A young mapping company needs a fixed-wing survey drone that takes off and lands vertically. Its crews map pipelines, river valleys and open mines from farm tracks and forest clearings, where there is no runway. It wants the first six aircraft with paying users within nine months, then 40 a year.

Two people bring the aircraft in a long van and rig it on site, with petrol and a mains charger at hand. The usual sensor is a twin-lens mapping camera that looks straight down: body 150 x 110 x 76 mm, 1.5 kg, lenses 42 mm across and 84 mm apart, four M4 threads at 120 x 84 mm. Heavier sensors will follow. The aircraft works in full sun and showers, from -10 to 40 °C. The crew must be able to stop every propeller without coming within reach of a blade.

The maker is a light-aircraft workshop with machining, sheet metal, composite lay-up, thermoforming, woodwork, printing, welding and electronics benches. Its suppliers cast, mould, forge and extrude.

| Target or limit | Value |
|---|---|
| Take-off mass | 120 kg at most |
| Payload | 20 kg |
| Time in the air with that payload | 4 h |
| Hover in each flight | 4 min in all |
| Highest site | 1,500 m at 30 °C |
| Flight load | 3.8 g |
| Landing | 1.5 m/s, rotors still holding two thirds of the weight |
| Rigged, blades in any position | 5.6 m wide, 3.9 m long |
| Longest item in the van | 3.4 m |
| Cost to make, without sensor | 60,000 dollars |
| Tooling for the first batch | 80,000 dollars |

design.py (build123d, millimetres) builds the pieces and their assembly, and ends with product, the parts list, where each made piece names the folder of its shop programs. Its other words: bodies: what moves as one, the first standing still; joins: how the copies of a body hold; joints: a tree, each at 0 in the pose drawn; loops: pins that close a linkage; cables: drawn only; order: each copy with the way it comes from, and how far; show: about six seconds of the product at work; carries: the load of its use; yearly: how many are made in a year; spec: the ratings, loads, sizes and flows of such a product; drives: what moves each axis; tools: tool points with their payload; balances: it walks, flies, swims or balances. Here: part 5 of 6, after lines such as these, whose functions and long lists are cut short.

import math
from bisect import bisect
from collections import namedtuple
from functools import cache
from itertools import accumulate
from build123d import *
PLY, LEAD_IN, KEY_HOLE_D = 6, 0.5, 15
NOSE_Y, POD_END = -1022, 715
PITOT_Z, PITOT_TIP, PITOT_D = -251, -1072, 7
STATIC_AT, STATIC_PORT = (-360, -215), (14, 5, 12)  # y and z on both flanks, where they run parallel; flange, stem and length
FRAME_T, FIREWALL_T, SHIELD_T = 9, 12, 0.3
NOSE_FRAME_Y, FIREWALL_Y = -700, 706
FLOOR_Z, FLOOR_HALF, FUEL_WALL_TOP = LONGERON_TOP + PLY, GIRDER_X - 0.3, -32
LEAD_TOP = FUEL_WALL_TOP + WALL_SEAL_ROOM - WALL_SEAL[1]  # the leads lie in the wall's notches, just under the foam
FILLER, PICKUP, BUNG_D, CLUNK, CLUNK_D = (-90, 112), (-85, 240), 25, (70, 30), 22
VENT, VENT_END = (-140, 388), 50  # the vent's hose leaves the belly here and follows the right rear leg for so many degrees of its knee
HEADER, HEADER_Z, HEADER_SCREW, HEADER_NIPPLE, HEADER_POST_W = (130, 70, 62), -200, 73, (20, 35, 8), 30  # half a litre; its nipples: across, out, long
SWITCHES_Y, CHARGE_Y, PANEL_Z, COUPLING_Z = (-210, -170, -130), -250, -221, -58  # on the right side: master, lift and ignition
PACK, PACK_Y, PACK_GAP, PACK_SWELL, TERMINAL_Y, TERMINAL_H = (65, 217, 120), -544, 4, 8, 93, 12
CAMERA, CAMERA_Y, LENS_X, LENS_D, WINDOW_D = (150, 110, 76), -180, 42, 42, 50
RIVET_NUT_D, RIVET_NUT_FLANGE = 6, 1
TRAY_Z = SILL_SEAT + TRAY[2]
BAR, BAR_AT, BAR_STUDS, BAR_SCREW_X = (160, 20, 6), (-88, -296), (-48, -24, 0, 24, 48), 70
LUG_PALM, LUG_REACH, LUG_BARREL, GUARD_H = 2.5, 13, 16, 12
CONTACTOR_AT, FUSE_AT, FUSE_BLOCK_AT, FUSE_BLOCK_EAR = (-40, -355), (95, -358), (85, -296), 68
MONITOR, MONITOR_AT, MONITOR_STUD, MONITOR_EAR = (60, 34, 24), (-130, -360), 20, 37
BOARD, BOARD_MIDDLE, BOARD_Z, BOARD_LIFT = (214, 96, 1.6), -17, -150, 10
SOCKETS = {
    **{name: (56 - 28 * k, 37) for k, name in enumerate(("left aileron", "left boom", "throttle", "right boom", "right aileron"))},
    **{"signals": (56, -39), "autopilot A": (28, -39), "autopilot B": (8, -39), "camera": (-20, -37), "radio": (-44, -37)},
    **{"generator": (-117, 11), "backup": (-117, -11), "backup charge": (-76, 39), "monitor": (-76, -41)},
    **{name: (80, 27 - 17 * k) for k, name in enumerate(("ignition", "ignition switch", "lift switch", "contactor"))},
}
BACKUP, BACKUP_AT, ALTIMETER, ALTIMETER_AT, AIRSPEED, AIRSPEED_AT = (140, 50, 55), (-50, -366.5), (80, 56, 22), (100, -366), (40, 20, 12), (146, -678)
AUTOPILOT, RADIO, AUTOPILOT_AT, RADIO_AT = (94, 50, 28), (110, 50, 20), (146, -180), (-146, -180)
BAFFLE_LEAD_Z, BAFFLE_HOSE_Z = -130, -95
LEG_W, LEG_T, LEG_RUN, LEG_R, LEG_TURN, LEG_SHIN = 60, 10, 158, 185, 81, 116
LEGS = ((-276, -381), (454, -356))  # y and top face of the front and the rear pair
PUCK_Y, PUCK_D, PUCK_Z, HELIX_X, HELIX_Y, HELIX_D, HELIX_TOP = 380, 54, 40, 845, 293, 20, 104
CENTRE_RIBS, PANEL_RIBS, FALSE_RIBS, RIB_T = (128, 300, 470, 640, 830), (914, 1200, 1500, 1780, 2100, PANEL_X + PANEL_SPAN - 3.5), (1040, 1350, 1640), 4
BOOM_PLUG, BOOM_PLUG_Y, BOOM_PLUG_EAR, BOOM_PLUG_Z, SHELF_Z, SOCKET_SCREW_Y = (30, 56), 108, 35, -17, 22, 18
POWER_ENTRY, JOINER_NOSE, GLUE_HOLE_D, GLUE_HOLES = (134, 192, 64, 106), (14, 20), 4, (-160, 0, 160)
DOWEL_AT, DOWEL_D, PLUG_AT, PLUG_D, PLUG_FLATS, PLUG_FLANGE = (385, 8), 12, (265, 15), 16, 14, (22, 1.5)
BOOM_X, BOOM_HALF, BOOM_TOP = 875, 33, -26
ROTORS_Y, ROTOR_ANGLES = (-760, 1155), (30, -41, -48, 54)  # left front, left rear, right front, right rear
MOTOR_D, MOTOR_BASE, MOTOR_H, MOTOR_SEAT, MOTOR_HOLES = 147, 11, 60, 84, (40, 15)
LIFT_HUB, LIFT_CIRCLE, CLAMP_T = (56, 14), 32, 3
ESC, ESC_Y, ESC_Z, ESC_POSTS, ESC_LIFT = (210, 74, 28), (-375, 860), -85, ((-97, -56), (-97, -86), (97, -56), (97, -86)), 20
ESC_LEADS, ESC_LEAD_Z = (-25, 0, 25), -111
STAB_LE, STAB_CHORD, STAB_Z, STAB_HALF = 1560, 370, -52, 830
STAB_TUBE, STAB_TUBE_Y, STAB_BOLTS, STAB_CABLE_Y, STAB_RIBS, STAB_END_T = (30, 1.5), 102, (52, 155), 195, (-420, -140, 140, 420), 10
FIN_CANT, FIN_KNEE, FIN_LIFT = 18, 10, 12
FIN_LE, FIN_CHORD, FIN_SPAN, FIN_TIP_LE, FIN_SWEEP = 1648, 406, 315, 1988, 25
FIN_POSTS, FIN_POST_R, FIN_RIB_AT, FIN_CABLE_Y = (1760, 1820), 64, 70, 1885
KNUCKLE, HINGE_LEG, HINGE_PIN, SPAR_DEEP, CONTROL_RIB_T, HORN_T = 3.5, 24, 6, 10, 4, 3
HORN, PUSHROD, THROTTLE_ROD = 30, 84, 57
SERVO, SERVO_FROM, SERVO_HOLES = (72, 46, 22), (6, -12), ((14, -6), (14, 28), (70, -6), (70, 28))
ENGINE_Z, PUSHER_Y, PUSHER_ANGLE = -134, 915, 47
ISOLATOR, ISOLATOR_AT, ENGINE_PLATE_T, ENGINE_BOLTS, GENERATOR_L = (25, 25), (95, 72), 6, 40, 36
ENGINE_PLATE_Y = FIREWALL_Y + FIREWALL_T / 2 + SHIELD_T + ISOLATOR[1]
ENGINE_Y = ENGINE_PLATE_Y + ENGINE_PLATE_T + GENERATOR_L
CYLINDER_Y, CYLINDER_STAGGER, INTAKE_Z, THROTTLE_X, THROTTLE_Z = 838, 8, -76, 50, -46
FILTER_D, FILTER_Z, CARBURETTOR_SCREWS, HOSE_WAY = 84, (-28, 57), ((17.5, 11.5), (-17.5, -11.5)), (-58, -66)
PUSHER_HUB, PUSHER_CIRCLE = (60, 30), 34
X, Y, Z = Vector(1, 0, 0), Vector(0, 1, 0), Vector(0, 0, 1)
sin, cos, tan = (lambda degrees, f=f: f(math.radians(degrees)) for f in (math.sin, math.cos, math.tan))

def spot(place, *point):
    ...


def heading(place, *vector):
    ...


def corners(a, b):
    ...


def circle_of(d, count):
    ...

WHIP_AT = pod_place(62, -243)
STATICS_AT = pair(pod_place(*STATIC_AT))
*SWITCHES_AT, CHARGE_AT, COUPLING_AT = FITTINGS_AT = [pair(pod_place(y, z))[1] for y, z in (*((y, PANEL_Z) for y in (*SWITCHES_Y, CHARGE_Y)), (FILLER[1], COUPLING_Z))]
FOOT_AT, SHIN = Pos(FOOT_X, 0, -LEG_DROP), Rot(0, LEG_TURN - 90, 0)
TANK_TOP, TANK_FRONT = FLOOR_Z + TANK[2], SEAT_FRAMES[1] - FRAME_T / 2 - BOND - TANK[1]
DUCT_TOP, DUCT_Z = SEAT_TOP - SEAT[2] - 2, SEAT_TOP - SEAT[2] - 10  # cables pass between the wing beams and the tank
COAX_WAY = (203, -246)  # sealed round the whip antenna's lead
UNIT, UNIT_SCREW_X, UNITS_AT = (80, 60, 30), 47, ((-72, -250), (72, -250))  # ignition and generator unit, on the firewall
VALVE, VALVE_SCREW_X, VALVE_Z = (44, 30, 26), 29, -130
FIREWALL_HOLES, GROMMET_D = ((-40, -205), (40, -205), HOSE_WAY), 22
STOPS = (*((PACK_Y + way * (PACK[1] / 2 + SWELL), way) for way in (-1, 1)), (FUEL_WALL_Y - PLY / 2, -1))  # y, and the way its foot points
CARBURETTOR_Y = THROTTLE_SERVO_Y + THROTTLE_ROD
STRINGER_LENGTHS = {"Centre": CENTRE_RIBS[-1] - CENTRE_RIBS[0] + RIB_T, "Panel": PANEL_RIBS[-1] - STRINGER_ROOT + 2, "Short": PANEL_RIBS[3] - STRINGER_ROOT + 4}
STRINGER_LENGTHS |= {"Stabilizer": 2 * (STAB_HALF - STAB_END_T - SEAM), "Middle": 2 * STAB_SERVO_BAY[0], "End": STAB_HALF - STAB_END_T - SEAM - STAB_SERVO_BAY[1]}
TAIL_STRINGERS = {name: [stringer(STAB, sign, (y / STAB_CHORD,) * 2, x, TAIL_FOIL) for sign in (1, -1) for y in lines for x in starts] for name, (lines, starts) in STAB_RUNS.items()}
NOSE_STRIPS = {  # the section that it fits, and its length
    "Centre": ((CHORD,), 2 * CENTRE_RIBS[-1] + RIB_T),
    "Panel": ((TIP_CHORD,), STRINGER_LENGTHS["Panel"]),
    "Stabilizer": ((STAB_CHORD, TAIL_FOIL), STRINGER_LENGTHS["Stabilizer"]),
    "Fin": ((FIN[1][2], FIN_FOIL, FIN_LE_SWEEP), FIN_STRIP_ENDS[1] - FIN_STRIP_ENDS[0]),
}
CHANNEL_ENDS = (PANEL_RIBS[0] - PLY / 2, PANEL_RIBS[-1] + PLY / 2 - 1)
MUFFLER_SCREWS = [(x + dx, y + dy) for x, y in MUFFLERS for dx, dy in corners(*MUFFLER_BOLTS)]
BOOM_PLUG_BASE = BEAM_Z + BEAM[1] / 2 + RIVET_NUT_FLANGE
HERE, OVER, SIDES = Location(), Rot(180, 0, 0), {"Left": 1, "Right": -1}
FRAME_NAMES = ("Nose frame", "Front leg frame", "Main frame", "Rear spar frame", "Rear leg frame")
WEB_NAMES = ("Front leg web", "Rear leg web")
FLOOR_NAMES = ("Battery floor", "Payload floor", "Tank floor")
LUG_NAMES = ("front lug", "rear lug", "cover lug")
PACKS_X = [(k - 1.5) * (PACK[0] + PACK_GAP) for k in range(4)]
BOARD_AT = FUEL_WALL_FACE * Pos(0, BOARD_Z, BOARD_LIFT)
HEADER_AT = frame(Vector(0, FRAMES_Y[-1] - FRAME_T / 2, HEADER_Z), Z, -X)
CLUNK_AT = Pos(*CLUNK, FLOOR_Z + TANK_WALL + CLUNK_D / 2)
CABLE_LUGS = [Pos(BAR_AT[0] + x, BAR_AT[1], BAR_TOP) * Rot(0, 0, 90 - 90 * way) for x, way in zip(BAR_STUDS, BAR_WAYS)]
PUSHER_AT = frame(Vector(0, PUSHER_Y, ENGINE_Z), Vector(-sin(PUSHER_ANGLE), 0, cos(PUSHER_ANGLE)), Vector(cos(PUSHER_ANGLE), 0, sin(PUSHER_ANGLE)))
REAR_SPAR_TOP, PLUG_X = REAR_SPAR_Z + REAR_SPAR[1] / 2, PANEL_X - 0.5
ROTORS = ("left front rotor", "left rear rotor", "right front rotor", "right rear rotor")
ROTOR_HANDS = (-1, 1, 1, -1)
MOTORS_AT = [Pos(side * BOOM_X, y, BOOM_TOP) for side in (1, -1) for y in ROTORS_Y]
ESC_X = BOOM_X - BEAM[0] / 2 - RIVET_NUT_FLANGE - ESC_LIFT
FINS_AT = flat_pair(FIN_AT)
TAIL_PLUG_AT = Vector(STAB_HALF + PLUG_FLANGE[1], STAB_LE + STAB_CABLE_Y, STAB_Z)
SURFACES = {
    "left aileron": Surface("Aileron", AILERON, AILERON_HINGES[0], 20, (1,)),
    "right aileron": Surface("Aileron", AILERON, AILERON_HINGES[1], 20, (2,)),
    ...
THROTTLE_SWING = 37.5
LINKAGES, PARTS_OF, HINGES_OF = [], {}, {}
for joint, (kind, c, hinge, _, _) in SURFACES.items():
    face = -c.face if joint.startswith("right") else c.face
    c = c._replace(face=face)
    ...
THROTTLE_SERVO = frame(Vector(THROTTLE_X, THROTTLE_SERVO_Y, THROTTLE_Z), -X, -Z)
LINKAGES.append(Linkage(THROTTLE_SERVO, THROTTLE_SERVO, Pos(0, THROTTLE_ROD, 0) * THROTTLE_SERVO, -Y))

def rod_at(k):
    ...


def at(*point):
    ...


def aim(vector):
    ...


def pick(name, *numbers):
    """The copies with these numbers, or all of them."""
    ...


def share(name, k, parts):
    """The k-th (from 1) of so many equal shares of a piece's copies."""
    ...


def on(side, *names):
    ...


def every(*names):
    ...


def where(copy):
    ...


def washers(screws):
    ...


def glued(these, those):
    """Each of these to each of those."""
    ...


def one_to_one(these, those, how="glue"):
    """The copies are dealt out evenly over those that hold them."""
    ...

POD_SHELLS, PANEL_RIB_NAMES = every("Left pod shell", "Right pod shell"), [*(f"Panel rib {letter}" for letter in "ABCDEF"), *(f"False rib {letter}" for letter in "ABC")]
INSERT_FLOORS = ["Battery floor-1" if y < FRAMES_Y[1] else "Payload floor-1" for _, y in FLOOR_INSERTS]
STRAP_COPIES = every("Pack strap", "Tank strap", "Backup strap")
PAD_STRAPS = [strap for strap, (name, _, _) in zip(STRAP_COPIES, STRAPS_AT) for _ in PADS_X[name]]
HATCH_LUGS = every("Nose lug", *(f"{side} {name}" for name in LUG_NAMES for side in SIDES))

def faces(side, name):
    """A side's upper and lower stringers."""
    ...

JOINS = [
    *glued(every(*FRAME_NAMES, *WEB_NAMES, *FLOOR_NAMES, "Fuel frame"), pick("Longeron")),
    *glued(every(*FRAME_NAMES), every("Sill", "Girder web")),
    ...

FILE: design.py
for side in SIDES:
    formers, shells = on(side, "Boom former"), {name: on(side, f"{name} inner shell", f"{name} outer shell") for name in ("front", "rear")}
    JOINS += [
        *glued(on(side, *PANEL_RIB_NAMES, "Joiner"), on(side, "panel spar")),
        *one_to_one(on(side, "upper panel skin", "inner fin skin"), on(side, "lower panel skin", "outer fin skin")),
        *glued(on(side, *PANEL_RIB_NAMES, "Aileron hinge spar", "wing tip"), on(side, "upper panel skin", "lower panel skin")),
        *glued(on(side, "Dowel", "Panel plug"), on(side, "Panel rib A")),
        *glued(on(side, "Socket shelf"), [on(side, "Centre rib")[-1], *on(side, "End rib")]),
        *glued(on(side, "Centre stringer"), on(side, "Centre rib")),
        *glued(on(side, "Panel stringer", "Panel nose strip"), on(side, *PANEL_RIB_NAMES)),
        *glued(on(side, "Short stringer"), on(side, *PANEL_RIB_NAMES[:4], *PANEL_RIB_NAMES[6:])),
        *(join for strips, skin in zip(faces(side, "Centre stringer"), every("Upper centre skin", "Lower centre skin")) for join in glued(strips, [skin])),
        *(join for name in ("Panel stringer", "Short stringer") for strips, skin in zip(faces(side, name), on(side, "upper panel skin", "lower panel skin")) for join in glued(strips, [skin])),
        *glued(on(side, "Panel nose strip", "Aileron servo rib"), on(side, "upper panel skin", "lower panel skin")),
        *glued(on(side, "Elevator servo rib"), every("Upper stabilizer skin", "Lower stabilizer skin")),
        *glued(on(side, "Rudder servo rib"), on(side, "inner fin skin", "outer fin skin")),
        *one_to_one(on(side, "Fin pin"), on(side, "Fin post")),
        *glued(on(side, "Boom former", "Boom sleeve", "Stabilizer sleeve", "Fin post", "Fin pin"), on(side, "boom beam")),
        *glued(formers[:2], shells["front"]),  # a boom's half shells are also bonded to each other, over a filled seam of 0.4
        *glued([*formers[2:], *on(side, "Fin seat")], shells["rear"]),
        *glued(on(side, "stabilizer fairing"), on(side, "rear inner shell")),
        *glued(on(side, "Fin root rib", "Fin rib"), on(side, "Fin post")),
        *glued(on(side, "Fin root rib", "Fin rib", "Fin cap", "Fin nose strip", "Rudder hinge spar"), on(side, "inner fin skin", "outer fin skin")),
        *glued(on(side, "Fin flange"), on(side, "Fin root rib", "Fin rib", "Fin web")),
        *one_to_one(on(side, "Fin flange"), on(side, "inner fin skin", "outer fin skin")),
    ]
for joint, part in PARTS_OF.items():
    JOINS += glued([*part["nose"], *part["ribs"]], [*part["skin"], *part["horn skin"]]) + glued(part["horns"], [*part["nose"], *part["skin"]])
    JOINS += glued(part["tongues"], part["nose"]) + glued(HINGES_OF[joint]["forks"] + HINGES_OF[joint]["ribs"], HINGES_OF[joint]["spar"]) + glued(part["skin"], part["horn skin"])

PROPELLERS = ["Clockwise propeller-1", "Anticlockwise propeller-1", "Anticlockwise propeller-2", "Clockwise propeller-2"]
WORKED = {k: joint for joint, surface in SURFACES.items() for k in surface.servos} | {7: "throttle"}
RODS = dict(enumerate(every("Pushrod", "Throttle rod"), 1))
BODIES = {
    "airframe": pick("Main frame"),
    **{name: [f"Motor bell-{k}", PROPELLERS[k - 1], f"Propeller plate-{k}", *share("Propeller screw", k, 4), *washers(share("Propeller screw", k, 4))] for k, name in enumerate(ROTORS, 1)},
    "pusher": every("Crank hub", "Pusher propeller", "Starter cone", "Pusher screw") + washers(pick("Pusher screw")),
    **{joint: [*(copy for part in PARTS_OF[joint].values() for copy in part), *pick("Pivot screw", *(2 * k for k in surface.servos))] for joint, surface in SURFACES.items()},
    "throttle": ["Throttle lever-1", "Pivot screw-14"],
    **{f"servo {k}": [f"Servo arm-{k}", f"Pivot screw-{2 * k - 1}"] for k in WORKED},
    **{f"rod {k}": [rod] for k, rod in RODS.items()},
}


def hinge_joint(name, place, about, swing=None, parent="airframe"):
    joint = {"name": name, "type": "hinge", "on": parent, "moves": name, "at": at(place.position), "axis": aim(about)}
    return joint | {"range": [-swing, swing]} if swing else joint


JOINTS = [
    *(hinge_joint(name, p, Z * hand) for name, p, hand in zip(ROTORS, MOTORS_AT, ROTOR_HANDS)),
    hinge_joint("pusher", PUSHER_AT, -Y),
    *(hinge_joint(joint, s.hinge, heading(s.hinge, X), s.swing) for joint, s in SURFACES.items()),
    hinge_joint("throttle", LINKAGES[-1].horn, X, THROTTLE_SWING),
    *(hinge_joint(f"servo {k}", link.arm, heading(link.arm, X)) for k, link in enumerate(LINKAGES, 1)),
    *(hinge_joint(f"rod {k}", rod_at(link), heading(link.arm, X), parent=f"servo {k}") for k, link in enumerate(LINKAGES, 1)),
]
LOOPS = [{"between": [f"rod {k}", WORKED[k]], "at": at(rod_at(link).position + link.horn.position - link.arm.position), "axis": aim(heading(link.arm, X))} for k, link in enumerate(LINKAGES, 1)]
RPM = 6  # degrees a second
DRIVES = [
    # 0.159 N m an ampere. Hover is at 3500 rpm; at 4700, on packs that have sagged to 84 V, a rotor gives 510 to 590 N for 23 to 29 N m.
    *({"joint": name, "by": [f"Motor stator-{k}", f"Motor bell-{k}"], "rated": 17, "peak": 31, "speed": 4700 * RPM} for k, name in enumerate(ROTORS, 1)),
    {"joint": "pusher", "by": ["Engine-1", "Crank hub-1"], "rated": 15, "peak": 20, "speed": 7500 * RPM},
    # The elevator has two servos in parallel; its drive names and rates one of them
    *({"joint": joint, "by": [f"Servo-{k}", f"Servo arm-{k}"], "rated": 2, "peak": 6, "speed": 350} for joint, k in {joint: k for k, joint in reversed(WORKED.items())}.items()),
]


# ================================================================ cables and hoses


def cable(d, colour, *path):
    """Straight from corner to corner, with bends of three diameters' radius. Its sleeve, ties and end plugs are left out"""
    points = [Vector(p) for p in path]
    ways = [(b - a).normalized() for a, b in zip(points, points[1:])]
    stops = [(points[0], ways[0])]
    for corner, a, b in zip(points[1:], ways, ways[1:]):
        cut = 3.05 * d * tan(a.get_angle(b) / 2)
        stops += [(corner - a * cut, a), (corner + b * cut, b)]
    return {"d": d, "finish": f"{colour} rubber", "through": [["airframe", at(p), aim(way)] for p, way in (*stops, (points[-1], ways[-1]))]}


def socket(name, out=16):
    """A lead's first two corners: its plug on the supply board."""
    return [spot(BOARD_AT, *SOCKETS[name], BOARD[2] + 10 + ahead) for ahead in (0, out)]


def port(unit_at, size, dy, z):
    """A lead's last two corners: at height z, and straight down into the autopilot or the radio."""
    return [(unit_at[0], unit_at[1] + dy, height) for height in (z, FLOOR_Z + size[2] + 4)]


def sided(side, *points):
    return [(side * x, y, z) for x, y, z in points]


def in_boom(side, *points):
    return [(side * (BOOM_X + x), y, z) for x, y, z in points]


def over_tank(x, d, y):
    """From y, aft through its notch in the fuel wall, over the tank's strap, and down under the wing beams."""
    return (x, y, LEAD_TOP - d / 2), (x, 100, LEAD_TOP - d / 2), (x, 160, DUCT_Z)


def arch(d, colour, start, end, z):
    return cable(d, colour, start, (*start[:2], z), (*end[:2], z), end)


def lift_cables():
    """Four packs in series, main fuse, contactor, branch fuses, battery monitor and return bar; from these two pairs to each boom socket, one on to each controller, and its three phases to the motor."""
    terminal = lambda k, way: (PACKS_X[k] + way * 12, PACK_Y + TERMINAL_Y + way * 3, FLOOR_Z + PACK[2] + TERMINAL_H)
    stud = lambda at, dx, height: (at[0] + dx, at[1], TRAY_Z + height)
    plus = [stud(FUSE_BLOCK_AT, x, 30) for x in BAR_STUDS]
    minus = [tuple(spot(lug, 0, LUG_REACH, LUG_BARREL)) for lug in CABLE_LUGS]
    for k, z in enumerate((-104, -86, -104)):
        yield arch(13, "black", terminal(k, -1), terminal(k + 1, 1), z)
    yield arch(13, "red", terminal(3, -1), stud(FUSE_AT, 31, 30), -64)
    yield arch(13, "red", stud(FUSE_AT, -31, 30), stud(CONTACTOR_AT, 14, 66), -30)
    yield arch(13, "red", stud(CONTACTOR_AT, -14, 66), plus[0], -14)
    yield arch(13, "black", terminal(0, 1), stud(MONITOR_AT, MONITOR_STUD, 30), -62)
    yield arch(13, "black", stud(MONITOR_AT, -MONITOR_STUD, 30), minus[2], -56)
    (x, y), tap, z = MONITOR_AT, stud(FUSE_AT, -31, 27), TRAY_Z + 15
    yield cable(3, "red", (x + 10, y - MONITOR[1] / 2, z), (x + 10, y - 35, z), (tap[0], y - 35, tap[2]), (tap[0], tap[1] - 7, tap[2]))
    yield cable(3, "grey", (x - 10, y - MONITOR[1] / 2, z), (x - 10, y - 36, z), (x - 10, y - 36, -182), (118, y - 36, -182), (118, -300, -212), *port(AUTOPILOT_AT, AUTOPILOT, -29, -212))
    for side, feeds in ((1, (plus[4], minus[4], plus[3], minus[3])), (-1, (plus[1], minus[0], plus[2], minus[1]))):
        for station, (esc, motor, way) in enumerate(zip(ESC_Y, ROTORS_Y, (-1, 1))):
            for k, (colour, duct, x, lead) in enumerate(zip(("red", "black"), (-108, -118), (-6, 5), (-25, 25)), 2 * station):
                (x0, y0, _), lane, riser, contact = feeds[k], side * (170 - 10 * k), POWER_ENTRY[2] + 8 + 9 * k, BOOM_PLUG_Y - 21 + 11 * k
                z = ((-80, -72, -71, -81), (-62, -84, -53, -75))[side < 0][k]
                pod = [feeds[k], (x0, y0, z), (lane, y0 + 60 * (abs(lane - x0) < 60), z), (lane, -140, z), (lane, -75, LEAD_TOP - 4), (lane, riser, LEAD_TOP - 4), (lane, riser, 12)]
                yield cable(8, colour, *pod, *sided(side, (CENTRE_RIBS[1], riser, 12), (CENTRE_RIBS[2], contact, 12), (BOOM_X - BOOM_PLUG[0] / 2, contact, 12)))
                hole, level = esc + way * lead, (duct, -226 - duct)[station]
                yield cable(8, colour, *in_boom(side, (-23, contact, BOOM_PLUG_BASE), (-23, contact, level), (-23, esc - way * 220, level), (x, esc - way * 130, ESC_LEAD_Z), (x, hole, ESC_LEAD_Z), (ESC_X - BOOM_X, hole, ESC_LEAD_Z)))
            end, out = esc + way * (ESC[0] / 2 - 15), ESC_X - BOOM_X - 10
            for z, angle, droop in ((-70, 38, -118), (-85, 24, -131), (-100, 10, -144)):
                x, y = -67 * cos(angle), motor - way * 67 * sin(angle)
                yield cable(6.5, "black", *in_boom(side, (out, end, z), (out, end + way * 35, z), (out - 4, (end + y) / 2 + way * 10, droop), (x, y, droop + 32), (x, y, BOOM_TOP)))


def wing_cables():
    """Each servo and controller has a signal wire and a return of its own; the thin black leads are coaxial."""
    coax = lambda dy, x: [*port(AUTOPILOT_AT, AUTOPILOT, dy, -100 + dy / 5)[::-1], *((AUTOPILOT_AT[0] - 18, -105 + x / 2, z) for z in (-100 + dy / 5, LEAD_TOP - 1.5)), *over_tank(x, 3, -105 + x / 2)]
    servo_end = (SERVO_FROM[0] + SERVO[0] / 2, SERVO_FROM[1])
    into = lambda link, ahead: [spot(link.servo, servo_end[0], servo_end[1] - ahead, 0), spot(link.servo, *servo_end, 0)]
    for k, (name, side) in enumerate(zip(("left", "right"), (1, -1))):
        aileron, elevator, rudder = LINKAGES[k], LINKAGES[2 + k], LINKAGES[4 + k]
        plug, ahead = socket(f"{name} aileron")
        yield cable(4, "grey", plug, ahead, *sided(side, *over_tank(18, 4, ahead.Y), (18, PLUG_AT[0], DUCT_Z), (18, *PLUG_AT), (PLUG_X - 16, *PLUG_AT)))
        yield cable(4, "grey", *sided(side, (PLUG_X + 16, *PLUG_AT), (PLUG_X + 80, *PLUG_AT), (1200, 250, 14), (1500, 245, 16), (PANEL_RIBS[3], 243, 17)), spot(aileron.servo, SERVO_FROM[0] + SERVO[0], 12, 0) - aileron.out * 7)
        plug, ahead = socket(f"{name} boom", 21)
        lane, contact = POWER_ENTRY[1] - 10, BOOM_PLUG_Y + 22
        yield cable(6, "grey", plug, ahead, *sided(side, (128, ahead.Y, LEAD_TOP - 3), (128, -28, LEAD_TOP - 3), (128, -4, -50), (lane, 36, -50), (lane, 81, -50), (lane, 81, 0), (CENTRE_RIBS[1] - 20, contact, 0), (BOOM_X - BOOM_PLUG[0] / 2, contact, 0)))
        down = lambda dy, z: [(23, BOOM_PLUG_Y + dy, BOOM_PLUG_BASE), (23, BOOM_PLUG_Y + dy, z)]
        for esc, way in zip(ESC_Y, (-1, 1)):
            yield cable(4, "grey", *in_boom(side, *down(9 * way - 9, -118), (20, esc - way * 280, -118), (-10, esc - way * 200, -125), (-10, esc - way * 50, -125), (-10, esc, ESC_LEAD_Z), (ESC_X - BOOM_X, esc, ESC_LEAD_Z)))
        hole = STAB_LE + STAB_CABLE_Y
        yield cable(4, "grey", *in_boom(side, *down(9, -113), (14, 400, -113), (14, 1600, -113), (-19, hole - 40, -113), (-19, hole, -113), (-19, hole, STAB_Z), (TAIL_PLUG_AT.X + 10 - BOOM_X, hole, STAB_Z)))
        yield cable(4, "grey", *sided(side, (TAIL_PLUG_AT.X - 16, hole, STAB_Z), (760, hole, STAB_Z), (690, hole - 22, STAB_Z)), *into(elevator, 24))
        fin = [spot(FINS_AT[k], up, FIN_CABLE_Y - FIN_LE, 0) for up in (-FIN_LIFT, 25)]
        yield cable(4, "grey", *in_boom(side, *down(18, -108), (20, 400, -110), (20, 1600, -113), (0, 1720, -113), (0, FIN_CABLE_Y, -113)), *fin, *into(rudder, 19))
        yield cable(3, "black", *coax(34 + 3 * side, side * 6), *sided(side, (6, HELIX_Y - 8, DUCT_Z), (6, HELIX_Y - 8, 8), (HELIX_X - 11, HELIX_Y - 8, 8), (HELIX_X, HELIX_Y, 8), (HELIX_X, HELIX_Y, REAR_SPAR_TOP - 1)))
    for colour, dy, x in (("black", 19, 0), ("grey", 25, 3)):  # the puck's antenna, and its compass
        yield cable(3, colour, *coax(dy, x), (x, 280, DUCT_Z), (x, 280, 31), (x, 345, 29), (x, PUCK_Y, 18), (x, PUCK_Y, PUCK_Z))

def pod_cables():
    """Supply and signals inside the pod, which keep clear of the payload's way out; the fuel hoses, the tank's vent, and the pitot and static hoses."""
    sockets_y, valve_y = FIREWALL_Y - FIREWALL_T / 2 - UNIT[2] - 4, FIREWALL_Y - FIREWALL_T / 2 - VALVE[2] - 4
    into = lambda k, dx: [(UNITS_AT[k][0] + dx, sockets_y - 30, UNITS_AT[k][1]), (UNITS_AT[k][0] + dx, sockets_y, UNITS_AT[k][1])]
    pilot, radio = (lambda dy, z, at=at, size=size: port(at, size, dy, z) for at, size in ((AUTOPILOT_AT, AUTOPILOT), (RADIO_AT, RADIO)))

    def aft(name, d, x, out):
        plug, ahead = socket(name, out)
        return [plug, ahead, *over_tank(x, d, ahead.Y), (x, 370, DUCT_Z), (x, 440, BAFFLE_LEAD_Z), (x, 530, BAFFLE_LEAD_Z)]

    def through_girder(fitting, dz, terminal=0):
        """From a fitting on the right side, inboard through the girder's window."""
        back = spot(fitting, 0, 0, -26) + Z * terminal
        return [back, (-194, back.Y, back.Z), (-184, CAMERA_Y - 15, PANEL_Z + 42 + dz), (-158, CAMERA_Y - 15, PANEL_Z + 42 + dz)]

    yield cable(5, "red", *aft("generator", 5, -43, 18), *into(0, 26))
    yield cable(4, "red", *aft("ignition", 4, 49, 16), *into(1, -28))
    yield cable(3, "red", *into(1, -24)[::-1], (0, valve_y - 34, VALVE_Z), (0, valve_y, VALVE_Z))
    master, lift, ignition = SWITCHES_AT
    x, y = BACKUP_AT[0] - BACKUP[0] / 2, BACKUP_AT[1] + 18
    yield cable(5, "red", *through_girder(master, 3, 3), (-150, -240, -190), (-138, y + 35, -200), (-140, y, -215), (-140, y, -250), (x, y, -250))
    yield cable(5, "red", *through_girder(master, -3, -3), (-135, -165, -182), *socket("backup", 45)[::-1])
    yield cable(4, "red", *socket("backup charge", 34), (-122, -135, -140), (-122, -270, -195), (x + 20, y + 30, -195), (x + 20, y, -195), (x + 20, y, FLOOR_Z + BACKUP[2]))
    for name, switch, out, dz in (("lift switch", lift, 28, 9), ("ignition switch", ignition, 22, 14)):
        plug, ahead = socket(name, out)
        yield cable(4, "red", *through_girder(switch, dz), (-140, -150, -170 + dz), (-140, ahead.Y, ahead.Z), ahead, plug)
    back = spot(CHARGE_AT, 0, 0, -26)
    yield cable(5, "red", back, (-165, back.Y, back.Z), (-165, back.Y, -112), (-165, -400, -112), (PACKS_X[0] - 24, PACK_Y + TERMINAL_Y + 25, -125), (PACKS_X[0] - 16, PACK_Y + TERMINAL_Y + 10, FLOOR_Z + PACK[2] + 6))
    yield cable(3, "red", (PACKS_X[0] + 4, PACK_Y + TERMINAL_Y + 10, FLOOR_Z + PACK[2] + 4), (PACKS_X[0] + 4, -405, FLOOR_Z + PACK[2] + 4), (PACKS_X[3] - 12, -405, FLOOR_Z + PACK[2] + 4), (PACKS_X[3] - 12, PACK_Y + TERMINAL_Y + 10, FLOOR_Z + PACK[2] + 4))
    plug, ahead = socket("contactor")
    yield cable(4, "red", plug, ahead, (128, ahead.Y, -150), (166, -250, -118), (166, -332, -118), (CONTACTOR_AT[0] + 60, -332, -118), (CONTACTOR_AT[0] + 25, CONTACTOR_AT[1] + 13, -118))
    for name, d, out, dy, z in (("signals", 6, 20, 1, -189), ("autopilot A", 3, 26, -17, -180), ("autopilot B", 3, 30, -14, -176), ("monitor", 3, 34, -11, -184)):
        plug, ahead = socket(name, out)
        yield cable(d, "grey", plug, ahead, (AUTOPILOT_AT[0] + 8, ahead.Y, z), *pilot(dy, z))
    plug, ahead = socket("radio")
    yield cable(4, "grey", plug, ahead, (RADIO_AT[0], ahead.Y, -215), *radio(29, -215))
    plug, ahead = socket("camera", 14)
    yield cable(4, "grey", plug, ahead, (ahead.X, ahead.Y, -225), (ahead.X, CAMERA_Y + CAMERA[1] / 2, -225))
    yield cable(3, "grey", *pilot(16, -225)[::-1], (CAMERA[0] / 2 + 20, CAMERA_Y + 16, -225), (CAMERA[0] / 2, CAMERA_Y + 16, -225))
    yield cable(3, "grey", *pilot(-35, -232)[::-1], (AUTOPILOT_AT[0], -290, -262), (RADIO_AT[0], -290, -262), *radio(-43, -238))
    x, y = ALTIMETER_AT
    yield cable(3, "grey", *pilot(-32, -226)[::-1], (x + 25, -300, -226), (x + 25, y, -226), (x + 25, y, FLOOR_Z + ALTIMETER[2]))
    x, y = AIRSPEED_AT
    yield cable(3, "grey", *pilot(-38, -220)[::-1], (135, -300, -220), (135, -345, -220), (x + 12, -420, -235), (x + 12, y, -235), (x + 12, y, FLOOR_Z + AIRSPEED[2]))
    yield cable(3, "grey", *pilot(22, -108)[::-1], (AUTOPILOT_AT[0] - 20, -100, -108), (AUTOPILOT_AT[0] - 20, -100, -44), (34, -95, -44), *over_tank(34, 3, -65), (34, 200, DUCT_Z), (34, PICKUP[1], TANK_TOP + 4), (PICKUP[0] + BUNG_D / 2 + 6, PICKUP[1], TANK_TOP + 4))
    whip, (x_way, z_way) = spot(WHIP_AT, 0, 0, -9), COAX_WAY
    yield cable(3, "black", *radio(-25, -232)[::-1], (RADIO_AT[0], -280, -222), (x_way, -280, -222), (x_way, -110, -222), (x_way, -70, z_way), (x_way, whip.Y, z_way), whip)
    (left, low), (right, _), (way_x, way_z) = FIREWALL_HOLES
    gap = ENGINE_PLATE_Y - 11
    yield cable(5, "black", *into(0, -10)[::-1], (left + 4, sockets_y - 30, low), (left + 4, 735, low), (left + 26, 762, low), (left + 26, 762, ENGINE_Z - 44))
    yield cable(3, "black", *into(1, -10)[::-1], (right - 5, sockets_y - 30, low), (right - 5, 760, low), (10, 890, low), (10, 890, ENGINE_Z - 21))
    for side, dx in ((-1, 8), (1, 26)):
        cap = CYLINDER_Y + side * CYLINDER_STAGGER - 30
        yield cable(5, "black", *into(1, dx)[::-1], *sided(side, (right + 4, sockets_y - 30, low + 3), (right + 4, gap, low + 3), (72, gap, -181), (130, gap, -181), (170, gap, ENGINE_Z), (170, cap, ENGINE_Z)))
    servo = spot(THROTTLE_SERVO, SERVO_FROM[0] + SERVO[0], 16, 0)
    yield cable(4, "grey", *aft("throttle", 4, -48, 22), (way_x + 3, 640, way_z + 4), (way_x + 3, servo.Y + 3, way_z + 4), (servo.X, servo.Y + 3, way_z + 4))
    clunk = CLUNK_AT.position
    inlet, outlet = (spot(HEADER_AT, HEADER[0] / 2 + HEADER_NIPPLE[2], way * HEADER_NIPPLE[0], HEADER_NIPPLE[1]) for way in (1, -1))
    yield cable(6, "yellow", clunk + Y * CLUNK_D / 2, clunk + Y * 40, (20, 190, clunk.Z + 12), (*PICKUP, -200), (*PICKUP, TANK_TOP - 16))
    yield cable(6, "yellow", (*PICKUP, TANK_TOP + 14), (*PICKUP, -42), (PICKUP[0], 278, -42), (PICKUP[0], 308, DUCT_Z), (PICKUP[0], 380, DUCT_Z), (inlet.X, inlet.Y, -80), inlet)
    yield cable(6, "yellow", outlet, (outlet.X, outlet.Y, BAFFLE_HOSE_Z), (outlet.X, 540, BAFFLE_HOSE_Z), (10, 620, VALVE_Z), (10, valve_y, VALVE_Z))
    yield cable(6, "yellow", (-10, valve_y, VALVE_Z), (-10, valve_y - 26, VALVE_Z), (way_x - 3, valve_y - 26, way_z - 2), (way_x - 3, CARBURETTOR_Y, way_z - 2), (-32, CARBURETTOR_Y, way_z + 6), (-13, CARBURETTOR_Y, way_z + 6))
    yield cable(9, "yellow", spot(COUPLING_AT, 0, 0, -26), spot(COUPLING_AT, 0, 0, -46), (FILLER[0] - 40, FILLER[1], COUPLING_Z), (FILLER[0] - 16, FILLER[1], COUPLING_Z))
    y, top = LEGS[1]
    knee = [(-LEG_RUN - LEG_R * sin(a), y - LEG_W / 2 - 3, top - LEG_T / 2 - LEG_R * (1 - cos(a))) for a in range(10, VENT_END + 1, 10)]
    yield cable(5, "black", (*FILLER, TANK_TOP + 14), (*FILLER, -44), (-54, 135, -44), (-54, 165, DUCT_Z), (-54, 366, DUCT_Z), (-54, 366, -220), (*VENT, -290), (*VENT, top - 12), *knee)
    x, y = AIRSPEED_AT
    top = FLOOR_Z + AIRSPEED[2]
    yield cable(5, "white", (0, NOSE_Y + 30, PITOT_Z), (0, -900, PITOT_Z), (x - 14, -760, -246), (x - 14, y, -246), (x - 14, y, top))
    for side, static, dx in zip((1, -1), STATICS_AT, (4, -5)):
        nipple = spot(static, 0, 0, -STATIC_PORT[2])
        yield cable(5, "white", nipple, *sided(side, (198, nipple.Y, nipple.Z), (198, y, nipple.Z)), (x + dx, y, nipple.Z), (x + dx, y, top))


# ================================================================ order of assembly


def put(copies, way=None, travel=0):
    return {"put": copies, "from": aim(way), "travel": travel} if way else {"put": copies}


def singly(copies, way, travel):
    return [put([copy], way, travel) for copy in copies]


def weave(copies, *moves):
    return {"put": copies, "path": [aim(move) for move in moves]}


def axially(copies, travel, way=Z):
    """Screws, nuts and bushes, each along its own axis."""
    steps = {}
    for copy in copies:
        steps.setdefault(tuple(aim(heading(where(copy), way))), []).append(copy)
    return [{"put": names, "from": list(direction), "travel": travel} for direction, names in steps.items()]


def locked(screws, way, travel):
    return [put(washers(screws), way, travel), put(screws, way, travel)]


def aside(name, steps, way, travel):
    return [{"group": name, "steps": steps}, put([f"@{name}"], way, travel)]


def pod_steps():
    yield put(pick("Main frame"))
    for side in SIDES:
        chords = on(side, "Longeron", "Sill")
        yield from aside(f"{side.lower()} girder", [put(on(side, "Girder web")), put(chords[:1], -X * SIDES[side], 30), put(chords[1:], X * SIDES[side], 30)], Y, 910)
    for name, way, travel in (("Fuel frame", -Y, 690), ("Front leg frame", -Y, 420), ("Nose frame", -Y, 30), ("Rear spar frame", Y, 190)):
        yield put(pick(name), way, travel)
    yield from aside("rear leg frame", [put(pick("Rear leg frame")), put(pick("Header tank"), -Y, 20), put(pick("Header screw"), -Y, 80), put(pick("Header nut"), Y, 20)], Y, 90)
    yield put(pick("Chord nut"), Z, 200)
    yield put(pick("Engine bearer"), Y, 200)
    for k in (1, 2):
        nuts = [join[0] for join in JOINS if join[1] == f"Leg beam-{k}"]
        yield from aside(f"leg beam {k}", [put(pick("Leg beam", k)), put(nuts, Z, 50)], -Z, 100)
    yield put(every(*WEB_NAMES), -Z, 100)
    yield from axially(pick("Leg beam washer"), 30) + axially(pick("Leg beam screw"), 35)
    for way, run in ((1, 12), (-1, 64)):  # they come down into the channel clear of the header tank
        yield weave([nut for nut in pick("Leg beam nut") if heading(where(nut), Z).Y * way > 0], Y * way * run, Z * 400)
    for floor in every(*FLOOR_NAMES[:2]):
        nuts = [nut for nut, under in zip(pick("Floor insert"), INSERT_FLOORS) if under == floor]
        yield from aside(f"nutted {floor.lower()}", [put([floor]), put(nuts + pick("Floor rib") * (floor == "Battery floor-1"), -Z, 20)], Z, 300)
    yield put(pick("Tank floor"), Z, 300)
    yield put(pick("Wing beam"), Z, 60)
    yield from axially(every("Seat washer", "Hanger washer"), 20) + axially(every("Seat screw", "Hanger screw"), 40)
    yield put(pick("Air baffle"), Y, 210)
    wall = [put(pick("Firewall")), put(pick("Heat shield"), Y, 20), put(pick("Grommet", 1, 2, 3), Y, 20), put(pick("Air duct"), Y, 30), put(pick("Isolator"), Y, 50), put(pick("Isolator washer"), -Y, 30), put(pick("Firewall nut"), -Y, 30)]
    wall += [put(every("Generator unit", "Ignition unit", "Fuel valve"), -Y, 50), put(pick("Unit screw"), -Y, 50), put(pick("Wall bracket", 1, 2), -Y, 50), put(pick("Firewall screw"), Y, 50), put(share("Wall nut", 1, 2), -Y, 50)]
    yield from aside("firewall", wall, Y, 60)
    yield from axially(share("Bracket screw", 1, 2), 20) + axially(share("Bracket nut", 1, 2), 20)
    for side, way in (("Right", -X), ("Left", X)):
        lugs = on(side, *LUG_NAMES) + (pick("Nose lug") if side == "Right" else [])
        fittings, nut = (("Master switch", "Arming switch", "Charge socket", "Fuel coupling"), "Switch nut") if side == "Right" else (("Whip antenna",), "Whip nut")
        inserts = [f"Lug insert-{HATCH_LUGS.index(lug) + 1}" for lug in lugs]
        shell = [put(on(side, "pod shell")), put(on(side, "hatch seal"), -way, 260), *axially(lugs, 40, -Z), *axially(inserts, 30), *axially(every(*fittings), 50), *axially(pick(nut), 40)]
        yield from aside(f"{side.lower()} side", shell, way, 520)
    yield from (put(on(side, "air scoop", "Static port"), X * way, 80) for side, way in SIDES.items())
    yield put(pick("Pitot bush"), -Y, 40)
    yield put(pick("Pitot probe"), -Y, 60)
    for k in (1, 2):
        saddles, pads = share("Leg saddle", k, 2), share("Leg pad", k, 2)
        sleeves = [copy for copy in pick("Clamp sleeve") if (where(copy).position.Y > 0) == (k == 2)]
        bow = [put(pick("Leg bow", k)), *(put([copy], heading(where(copy) * SHIN, -Z), 40) for copy in share("Foot pad", k, 2)), *axially(share("Foot screw", k, 2), 20), put(pads[:2], Z, 20), put(pads[2:], -Z, 20), put(saddles[:2], Z, 20), put(saddles[2:], -Z, 20), *(put([copy], Y * math.copysign(1, where(copy).position.Y - LEGS[k - 1][0]), 30) for copy in sleeves)]
        yield put([copy for copy in pick("Leg spacer") if (where(copy).position.Y > 0) == (k == 2)], -Z, 80)
        yield from aside(f"leg bow {k}", bow, -Z, 100)
    yield put(pick("Leg screw"), -Z, 80)


def equipment_steps():
    yield weave(pick("Fuel tank"), Z * 0.5, -Y * 200, Z * 420)
    yield weave(pick("Clunk"), Z * 20, Vector(PICKUP) - Vector(CLUNK), Z * 500)
    yield put(every("Filler cap", "Fuel pickup"), Z, 360)
    wall = [put(pick("Fuel wall")), put(pick("Stop pad", 3), Y, 20), put(pick("Wall bracket", 3, 4) + pick("Board spacer"), -Y, 30), put(every("Fuel wall screw", "Spacer screw"), Y, 30)]
    wall += [put(share("Wall nut", 2, 2), -Y, 30), put(pick("Supply board"), -Y, 30), put(every("Board screw", "Stop receiver"), -Y, 30)]
    yield put(pick("End stop", 3), Z, 400)
    yield put(pick("Stop screw", 5, 6), Z, 400)
    yield from aside("fuel wall", wall, Z, 400)
    yield from axially(share("Bracket screw", 2, 2), 20)
    for k, way in enumerate(SIDES.values(), 3):
        yield weave(share("Bracket nut", k, 4), X * way * 26, Z * 360)
    for k, (_, way) in enumerate(STOPS[:2], 1):
        yield from aside(f"padded stop {k}", [put(pick("End stop", k)), put(pick("Stop pad", k), -Y * way, 20)], Z, 400)
    yield put(pick("Backup cleat"), Z, 400)
    yield put(every("Backup battery", "Radar altimeter", "Airspeed sensor", "Damper", "Autopilot", "Radio"), Z, 400)
    yield put(pick("Stop screw", 1, 2, 3, 4), Z, 400)
    for k in (1, 2, 3):
        yield from aside(f"padded pack {k}", [put(pick("Lift pack", k)), put(share("Pack spacer", k, 3), X, 20)], Z, 400)
    yield put(pick("Lift pack", 4), Z, 400)
    for k, strap in enumerate(STRAP_COPIES):
        pads = [pad for pad, over in zip(pick("Strap pad"), PAD_STRAPS) if over == strap] + every("Pack pad", "Side pad")[2 * k : 2 * k + 2]
        yield from aside(f"padded {strap.lower()}", [put([strap]), put(pads, Y, 40)], Z, 400)
    yield put(every("Pack screw", "Strap screw"), Z, 400)
    tray = [put(pick("Tray")), put(every("Bus bar", "Contactor", "Main fuse", "Fuse block", "Battery monitor"), Z, 90), put(every("Power screw", "Guard post"), Z, 90)]
    tray += [put(pick("Power nut"), -Z, 30), *(put(pick(name), Z, 90) for name in ("Cable lug", "Lug screw", "Bar guard", "Guard screw"))]
    yield from aside("switchgear", tray, Z, 280)
    yield put(pick("Tray screw"), Z, 260)
    yield from aside("payload", [put(pick("Camera")), put(pick("Camera mount"), -Z, 140), put(pick("Payload plate"), -Z, 140), put(pick("Camera nut"), -Z, 130)], Z, 480)
    yield put(pick("Damper nut"), Z, 400)
    engine = [put(every("Engine", "Crank hub")), put(pick("Generator"), -Y, 60), put(pick("Engine plate"), -Y, 40), *locked(pick("Engine screw"), -Y, 80), put(pick("Grommet", 4), Y, 20)]
    engine += [put(every("Carburettor", "Throttle lever"), Z, 60), put(pick("Carburettor screw"), Z, 70), put(["Servo-7", "Servo arm-7"], Z, 80), put(pick("Throttle servo screw"), -Y, 40)]
    engine += [*rod_steps(7), put(every("Air filter", "Filter element"), Z, 40)]
    yield from aside("engine", engine, Y, 80)
    yield put(pick("Engine nut"), Y, 25)
    yield put(pick("Muffler"), -Z, 160)
    yield from locked(pick("Muffler screw"), -Z, 160)


def rod_steps(k):
    return [*axially([RODS[k]], 25, -X), *axially(pick("Pivot screw", 2 * k - 1, 2 * k), 25)]


def surface_steps(joint):
    """A control surface is built with its hinges, bonded into its spar, and linked to its servos."""
    part, surface = PARTS_OF[joint], SURFACES[joint]
    aft, out = heading(surface.hinge, Y), heading(LINKAGES[surface.servos[0] - 1].horn, Y)
    steps = [put(part["nose"]), put(part["ribs"] + part["horns"], aft, 40), put(part["skin"], -out, 40), put(part["horn skin"], out, 60), put(part["tongues"] + HINGES_OF[joint]["forks"], -aft, 50)]
    yield from aside(joint, steps, aft, 160)
    for k in surface.servos:
        out = LINKAGES[k - 1].out
        yield from aside(f"servo {k}", [put([f"Servo-{k}", f"Servo arm-{k}"]), put(pick("Servo cover", k), out, 50), put(share("Servo screw", k, 6), out, 40)], out, 80)
        yield put(share("Rail screw", k, 6), out, 50)
        yield from rod_steps(k)


def railed(skin, *servos):
    """A skin with the rails for its servo covers."""
    return [put(skin), *(put(share("Servo rail", k, 6), -LINKAGES[k - 1].out, 60) for k in servos)]


def centre_wing_steps():
    yield put(pick("Main spar"))
    blocks = lambda name, travel: [put(on(side, name), X * way, travel) for side, way in SIDES.items()]
    yield from aside("doubler", [put(pick("Doubler")), *blocks("Main block", 180)], X, 1150)
    for side, way in SIDES.items():
        yield put(on(side, "Root rib"), X * way, 830)
    yield from aside("rear spar", [put(pick("Rear spar")), *blocks("Rear block", 870)], X, 1850)
    yield put(every("Main spacer", "Rear spacer"), -Z, 40)
    for side, way in SIDES.items():
        for rib in on(side, "Centre rib"):
            yield put([rib], X * way, 930 - abs(where(rib).position.X))
        lugs = [put(on(side, "Inner boom rib")), put(on(side, "Boom clinch nut"), -X * way, 20)]
        yield from aside(f"{side.lower()} boom lugs", lugs, X * way, 90)
        yield from aside(f"{side.lower()} boom socket", [put(on(side, "Socket shelf")), put(on(side, "Boom socket"), -Z, 20), put(on(side, "Socket screw"), Z, 30)], X * way, 100)
        yield from singly(on(side, "Outer boom rib", "End rib", "Wing socket"), X * way, 50)
    yield from axially(pick("Centre stringer"), 30)
    yield put(pick("Centre nose strip"), -Y, 30)
    yield put(pick("Antenna plate"), Z, 50)
    yield put(pick("Lower centre skin"), -Z, 120)
    yield put(pick("Upper centre skin"), Z, 90)
    yield put(every("Helix antenna", "Puck wedge"), Z, 60)
    yield put(pick("Satellite puck"), Z, 80)


def panel_steps(side):
    out, k = X * SIDES[side], 1 if side == "Left" else 2
    yield put(on(side, "panel spar"))
    for x, rib in sorted(zip(PANEL_RIBS + FALSE_RIBS, on(side, *PANEL_RIB_NAMES))):
        yield put([rib], out, CHANNEL_ENDS[1] + 20 - x)
    yield from aside(f"{side.lower()} joiner", [put(on(side, "Joiner")), weave(on(side, "Joiner clinch nut"), Z * 3, -out * 80), put(on(side, "Joiner nose"), -out, 30)], -out, 330)
    yield from axially(on(side, "Joiner screw"), 330) + axially(on(side, "Joiner nut"), 200)
    yield put(on(side, "Dowel", "Panel plug"), -out, 40)
    yield put(on(side, "Aileron hinge spar"), Y, 240)
    down = heading(where(on(side, "lower panel skin")[0]), -Z)
    yield put(on(side, "Aileron servo rib"), heading(SURFACES[f"{side.lower()} aileron"].hinge, Z) * SIDES[side], 60)
    yield from axially(on(side, "Panel stringer", "Short stringer"), 30)
    yield put(on(side, "Panel nose strip"), -Y, 30)
    yield from aside(f"{side.lower()} lower skin", railed(on(side, "lower panel skin"), k), down, 90)
    yield put(on(side, "upper panel skin"), Z, 90)
    yield from surface_steps(f"{side.lower()} aileron")
    yield put(on(side, "wing tip"), out, 30)


def fin_steps(side):
    k = 1 if side == "Left" else 2
    inboard = heading(FINS_AT[k - 1], Z) * SIDES[side]
    yield from railed(on(side, "inner fin skin"), 4 + k)
    inner, outer = on(side, "Fin flange")
    frame_parts = on(side, "Fin nose strip", "Fin root rib", "Fin rib", "Fin web", "Rudder servo rib", "Rudder hinge spar")
    yield from singly([inner, *frame_parts, outer, *on(side, "Fin cap", "outer fin skin")], -inboard, 70)
    yield from surface_steps(f"{side.lower()} rudder")


def boom_steps(side):
    out, up = X * SIDES[side], heading(FINS_AT[side == "Right"], X)
    yield put(on(side, "boom beam"))
    yield put(on(side, "Boom sleeve"), out, 80)
    yield put(on(side, "Stabilizer sleeve"), -out, 80)
    yield put(on(side, "Rivet nut"), -out, 30)
    yield put(on(side, "Boom former"), Z, 80)
    yield from (put(on(side, name), Z, 60) for name in ("Plug nut", "Boom plug", "Plug screw"))
    yield put(on(side, "Fin post"), Z, 160)
    yield from [put(on(side, "Fin pin", "Fin spacer"), out, 50), put(on(side, "Fin screw"), out, 70), put(on(side, "Fin nut"), -out, 30)]
    yield from axially(on(side, "Motor angle"), 40, Y) + axially(on(side, "Angle screw"), 70) + axially(on(side, "Angle nut"), 50)
    yield from singly(on(side, "front inner shell", "rear inner shell"), -out, 90)
    yield put(on(side, "Fin seat"), up, 110)
    yield from singly(on(side, "front outer shell", "rear outer shell"), out, 90)
    yield put(on(side, "stabilizer fairing"), -out, 60)
    yield put(on(side, "Motor plate"), Z, 100)
    yield put(on(side, "Motor stator", "Motor bell"), Z, 100)
    yield from locked(on(side, "Motor screw"), -Z, 120)
    yield put(on(side, "Nose cup"), -Z, 130)
    yield from axially(on(side, "Motor cheek"), 80, X) + axially(on(side, "Fairing screw"), 30)
    yield from (put(on(side, name), -out, 60) for name in ("Controller post", "Motor controller", "Controller screw"))
    yield from aside(f"{side.lower()} fin", list(fin_steps(side)), up, 130)


def stabilizer_steps():
    yield put(pick("Stabilizer tube"))
    for rib in sorted(every("Stabilizer rib", "Stabilizer end rib"), key=lambda rib: abs(where(rib).position.X)):
        x = where(rib).position.X
        yield put([rib], X * math.copysign(1, x), STAB_HALF + 20 - abs(x))
    yield put(pick("Elevator hinge spar"), Y, 40)
    yield put(pick("Elevator servo rib"), Z, 50)
    yield from axially(every(*(f"{name} stringer" for name in TAIL_STRINGERS)), 30)
    yield put(pick("Stabilizer nose strip"), -Y, 30)
    yield from (put(on(side, "Tail socket", "Tail plug"), X * way, 40) for side, way in SIDES.items())
    yield from aside("lower stabilizer skin", railed(pick("Lower stabilizer skin"), 3, 4), -Z, 60)
    yield put(pick("Upper stabilizer skin"), Z, 60)
    yield from surface_steps("elevator")


def rigging_steps():
    yield from aside("centre wing", list(centre_wing_steps()), Z, 260)
    yield put(pick("Wing washer"), Z, 120)
    yield put(every("Main wing bolt", "Rear wing bolt"), Z, 160)
    yield put(pick("Wing cover"), Z, 90)
    yield from axially(pick("Wing cover screw"), 90)
    for side, way in SIDES.items():
        yield from aside(f"{side.lower()} boom", list(boom_steps(side)), -Z, 260)
        yield from locked(on(side, "Boom screw"), X * way, 90)
    yield from aside("stabilizer", list(stabilizer_steps()), -Z, 300)
    for side, way in SIDES.items():
        yield from locked(on(side, "Stabilizer screw"), X * way, 120)
        yield from aside(f"{side.lower()} panel", list(panel_steps(side)), X * way, 420)
    yield from locked(pick("Lock screw"), -Z, 60)
    yield from [put(PROPELLERS, Z, 60), put(pick("Propeller plate"), Z, 60), *locked(pick("Propeller screw"), Z, 60)]
    yield from [put(pick("Pusher propeller"), Y, 70), put(pick("Starter cone"), Y, 70), *locked(pick("Pusher screw"), Y, 70)]
    yield from aside("hatch", [put(pick("Nose hatch")), put(pick("Hatch former"), -Z, 220), put(pick("Wall seal"), -Z, 130)], Z, 260)
    yield put(pick("Rear cover"), Z, 260)
    yield from axially(pick("Hatch screw"), 40)


# ================================================================ pieces

GREY = "#8494a6 paint"
COARSE = {3: 0.5, 4: 0.7, 5: 0.8, 6: 1}


def made(material, finish, *names):
    return {name: {"folder": name.lower().replace(" ", "_"), "material": material, "finish": finish} for name in names}


def standard(size, *names):
    return {name: {"bought": size} for name in names}


def bought(what, material, finish, grams, *threads):
    return {"bought": what, "material": material, "finish": finish, "grams": grams} | ({"threads": list(threads)} if threads else {})


def thread(d, start, way, length, male=False, pitch=None):
    return {"male": male, "d": d, "pitch": pitch or COARSE[d], "from": list(start), "to": list(Vector(start) + way * length)}


def both(*names):
    return [f"{side} {name}" for name in names for side in SIDES]


def each_kind(*names):
    return [f"{kind} {name}" for name in names for kind in ("Aileron", "Elevator", "Rudder")]


ALLOY, STEEL, BLACK = "aluminium 6061-T6", "stainless steel 304", "black plastic"
LIFT_MOTOR = "outrunner lift motor 147 mm, 24S 88.8 V, 60 rpm a volt, 200 A peak, 30 kgf rated"
ENGINE = "two-stroke petrol motor, opposed twin-cylinder engine 222 cc 16 kW"
CARBURETTOR = "diaphragm carburettor with fuel pump"
SERVO_UNIT = "brushless servo 22 mm, 28 V 1.5 A, 4 A at stall, PWM, 2 N m rated, 6 N m stall, IP67"
AIR_FILTER = "pod air filter 84 mm with hose clip"
HINGE = "aluminium hinge point 6 mm with knurled legs, stainless pin and PTFE-lined eye"
SPACER = lambda d, height, stud: (thread(d, (0, 0, 0), -Z, stud, True), thread(d, (0, 0, height), -Z, min(height - 2, 10)))
BOBBIN = lambda d, height, below, above: (thread(d, (0, 0, 0), -Z, below, True), thread(d, (0, 0, height), Z, above, True))
LEVER_THREAD = thread(3, (-HORN_T / 2, HORN, 0), X, HORN_T)
BUSH_THREAD = thread(12, (0, 0, 0), -Z, 26, True, 1)

PIECES = {
    **made("ABS", GREY, "Nose hatch", "Rear cover", "Upper centre skin", "Lower centre skin", "Upper stabilizer skin", "Lower stabilizer skin", *each_kind("skin", "horn skin")),
    **made("ABS", GREY, *both("pod shell", "upper panel skin", "lower panel skin", "front inner shell", "front outer shell", "rear inner shell", "rear outer shell", "inner fin skin", "outer fin skin")),
    **made("PA12", GREY, "Nose cup", "Motor cheek", "Fin cap", "Puck wedge", "Foot pad", *both("air scoop", "stabilizer fairing", "wing tip")),
    **made("PA12", "light grey plastic", "Nose lug", "Joiner nose", *both(*LUG_NAMES)),
    **made("plywood", "plywood", *FRAME_NAMES, *WEB_NAMES, *FLOOR_NAMES, "Firewall", "Centre rib", "End rib", *PANEL_RIB_NAMES, "Boom former", "Fin seat", "Fin root rib", "Fin rib", "Stabilizer rib", "Servo rail", "Backup cleat"),
    **made("plywood", "plywood", "Fuel frame", "Fuel wall", "Hatch former", "Floor rib", "Fin web", "Socket shelf", *each_kind("servo rib")),
    **made("spruce", "spruce", "Fin flange", *(f"{name} stringer" for name in STRINGER_LENGTHS), *(f"{name} nose strip" for name in NOSE_STRIPS)),
    **made("plywood", GREY, *each_kind("rib")),
    **made("spruce", GREY, *each_kind("hinge spar", "nose")),
    **made(ALLOY, "aluminium", "Longeron", "Leg beam", "Leg spacer", "End stop", "Main spar", "Rear spar", "Doubler", "Main block", "Rear block", "Main spacer", "Rear spacer", "Joiner", "Boom sleeve", "Stabilizer sleeve", "Motor angle", "Fin post", "Stabilizer tube"),
    **made(ALLOY, "aluminium", "Sill", "Girder web", "Engine bearer", "Wall bracket", "Air duct", "Leg saddle", "Clamp sleeve", "Fin spacer"),
    **made("aluminium 7075-T6", "aluminium", "Wing beam", "Root rib"),
    **made(ALLOY, "aluminium", "Payload plate", "Engine plate", "Antenna plate", "Motor plate", "Stabilizer end rib", "Inner boom rib", "Outer boom rib", *both("panel spar", "boom beam"), *each_kind("horn")),
    **made(ALLOY, "black anodised aluminium", "Propeller plate", "Starter cone"),
    **made(ALLOY, GREY, "Pitot bush"),
    **made("aluminium 7075-T6", GREY, "Leg bow"),
    **made("aluminium 5052-H32", "aluminium", "Pack strap", "Tank strap", "Backup strap"),
    **made("aluminium 5052-H32", GREY, "Servo cover", "Wing cover"),
    **made(STEEL, "stainless steel", "Heat shield"),
    **made("copper", "tin", "Bus bar"),
    **made("phenolic laminate", "#6b4226 plastic", "Tray", "Bar guard", "Air baffle"),
    **made("rubber NBR", "black rubber", "Leg pad"),
    **made("foam", "black foam", "Strap pad", "Side pad", "Stop pad", "Pack pad", "Pack spacer", "Wall seal"),
    **made("HDPE", "white plastic", "Fuel tank"),
    **made("FR4", "green", "Supply board"),
    **standard("ISO4762 M3x16", "Throttle servo screw"),
    **standard("ISO4762 M4x12", "Carburettor screw", "Tray screw", "Socket screw", "Plug screw"),
    **standard("ISO4762 M4x16", "Power screw"),
    **standard("ISO4762 M5x14", "Muffler screw"),
    **standard("ISO4762 M5x25", "Propeller screw"),
    **standard("ISO4762 M5x45", "Pusher screw"),
    **standard("ISO4762 M6x16", "Joiner screw"),
    **standard("ISO4762 M6x20", "Hanger screw"),
    **standard("ISO4762 M6x25", "Leg beam screw", "Seat screw", "Motor screw"),
    **standard("ISO4762 M6x45", "Boom screw"),
    **standard("ISO4762 M6x50", "Angle screw"),
    **standard("ISO4762 M6x55", "Engine screw"),
    **standard("ISO4762 M6x70", "Stabilizer screw"),
    **standard("ISO7380 M3x6", "Board screw"),
    **standard("ISO7380 M3x8", "Wing cover screw"),
    **standard("ISO7380 M3x10", "Fairing screw", "Servo screw", "Spacer screw"),
    **standard("ISO7380 M4x10", "Foot screw"),
    **standard("ISO7380 M4x10", "Hatch screw", "Controller screw", "Strap screw", "Stop screw"),
    **standard("ISO7380 M4x12", "Guard screw", "Bracket screw"),
    **standard("ISO7380 M4x16", "Pack screw", "Fuel wall screw"),
    **standard("ISO7380 M4x20", "Firewall screw", "Header screw"),
    **standard("ISO7380 M5x50", "Fin screw"),
    **standard("ISO7380 M6x8", "Lug screw"),
    **standard("ISO7380 M6x12", "Lock screw"),
    **standard("ISO7380 M6x60", "Leg screw"),
    **standard("ISO7380 M8x70", "Rear wing bolt"),
    **standard("ISO7380 M8x90", "Main wing bolt"),
    **standard("TAPPING 2.9x9.5", "Rail screw"),
    **standard("TAPPING 4.2x13", "Unit screw"),
    **standard("ISO10511 M4", "Damper nut", "Camera nut", "Header nut", "Power nut", "Wall nut", "Bracket nut"),
    **standard("ISO7040 M5", "Fin nut"),
    **standard("ISO7040 M6", "Leg beam nut", "Firewall nut", "Engine nut", "Joiner nut", "Angle nut"),
    **standard("ISO4035 M6", "Whip nut"),
    **standard("ISO4035 M12x1", "Switch nut"),
    **standard("ISO7089 M6", "Leg beam washer", "Seat washer", "Hanger washer", "Isolator washer"),
    **standard("ISO7089 M8", "Wing washer"),
    **standard("CLINCH M6", "Leg clinch nut", "Boom clinch nut", "Joiner clinch nut"),
    **standard("INSERT M4x6", "Lug insert"),
    **standard("ISO2338 12x30", "Dowel"),
    **standard("ISO2338 5x30", "Fin pin"),
    "Small lock washer": bought("wedge-lock washer pair M5, 5.4 x 9 x 1.8", "steel C45", "zinc steel", 0.6),
    "Lock washer": bought("wedge-lock washer pair M6, 6.5 x 13.5 x 1.8", "steel C45", "zinc steel", 1.5),
    **{name: bought("blind rivet nut M4, for a 6 mm hole", "mild steel S235", "zinc steel", 1.2, thread(4, (0, 0, RIVET_NUT_FLANGE), -Z, 11)) for name in ("Rivet nut", "Chord nut", "Plug nut")},
    "Floor insert": bought("pronged tee nut M4 x 6, flange 15", "mild steel S235", "zinc steel", 1.6, thread(4, (0, 0, 0), -Z, PLY + 1)),
    **{name: bought("self-adhesive lip seal 14 x 2, rubber EPDM, cut to length", "rubber EPDM", "black rubber", 32) for name in both("hatch seal")},
    "Grommet": bought("flanged grommet for a 22 mm hole, silicone", "silicone", "black rubber", 2),
    "Motor stator": bought(LIFT_MOTOR, ALLOY, "black paint", 1050, *(thread(6, (x, y, 0), Z, 14) for x, y in corners(*MOTOR_HOLES))),
    "Motor bell": bought(LIFT_MOTOR, ALLOY, "black paint", 660, *(thread(5, (x, y, MOTOR_SEAT), -Z, 11) for x, y in circle_of(LIFT_CIRCLE, 4))),
    "Anticlockwise propeller": bought("carbon propeller 38 x 16 in, anticlockwise", "PA6-GF30", "#c9cdd2 paint", 273),
    "Clockwise propeller": bought("carbon propeller 38 x 16 in, clockwise", "PA6-GF30", "#c9cdd2 paint", 273),
    "Motor controller": bought("motor controller 24S 100 V 200 A, opto-isolated PWM input, with precharge and anti-spark input", ALLOY, "black paint", 800),
    "Engine": bought(
        ENGINE, "aluminium A380", "aluminium", 4280,
        *(thread(6, (x, 0, z), Y, 14) for x, z in corners(ENGINE_BOLTS, ENGINE_BOLTS)),
        *(thread(5, (x, y - ENGINE_Y, -48), Z, 12) for x, y in MUFFLER_SCREWS),
        *(thread(4, (x, CARBURETTOR_Y - ENGINE_Y + y, INTAKE_Z - ENGINE_Z), -Z, 10) for x, y in CARBURETTOR_SCREWS),
    ),
    "Crank hub": bought(ENGINE, "steel C45", "steel", 370, *(thread(5, (x, y, 0), -Z, 13) for x, y in circle_of(PUSHER_CIRCLE, 6))),
    "Carburettor": bought(CARBURETTOR, "aluminium A380", "aluminium", 200),
    "Throttle lever": bought(CARBURETTOR, STEEL, "steel", 12, LEVER_THREAD),
    "Air filter": bought(AIR_FILTER, "PP", BLACK, 80),
    "Filter element": bought(AIR_FILTER, "PP", "#5a6b82 plastic", 30),
    "Muffler": bought("muffler for a 111 cc cylinder", ALLOY, "aluminium", 290),
    "Generator": bought("generator 500 W, three-phase, with crank coupling", ALLOY, "black paint", 650),
    "Generator unit": bought("generator rectifier and regulator, 28 V 18 A", ALLOY, "black paint", 260),
    "Ignition unit": bought("twin electronic ignition, 28 V 0.5 A", ALLOY, "aluminium", 190),
    "Isolator": bought("rubber bobbin mount 25 x 25, M6 studs", STEEL, "black rubber", 36, *BOBBIN(6, ISOLATOR[1], 23, 15)),
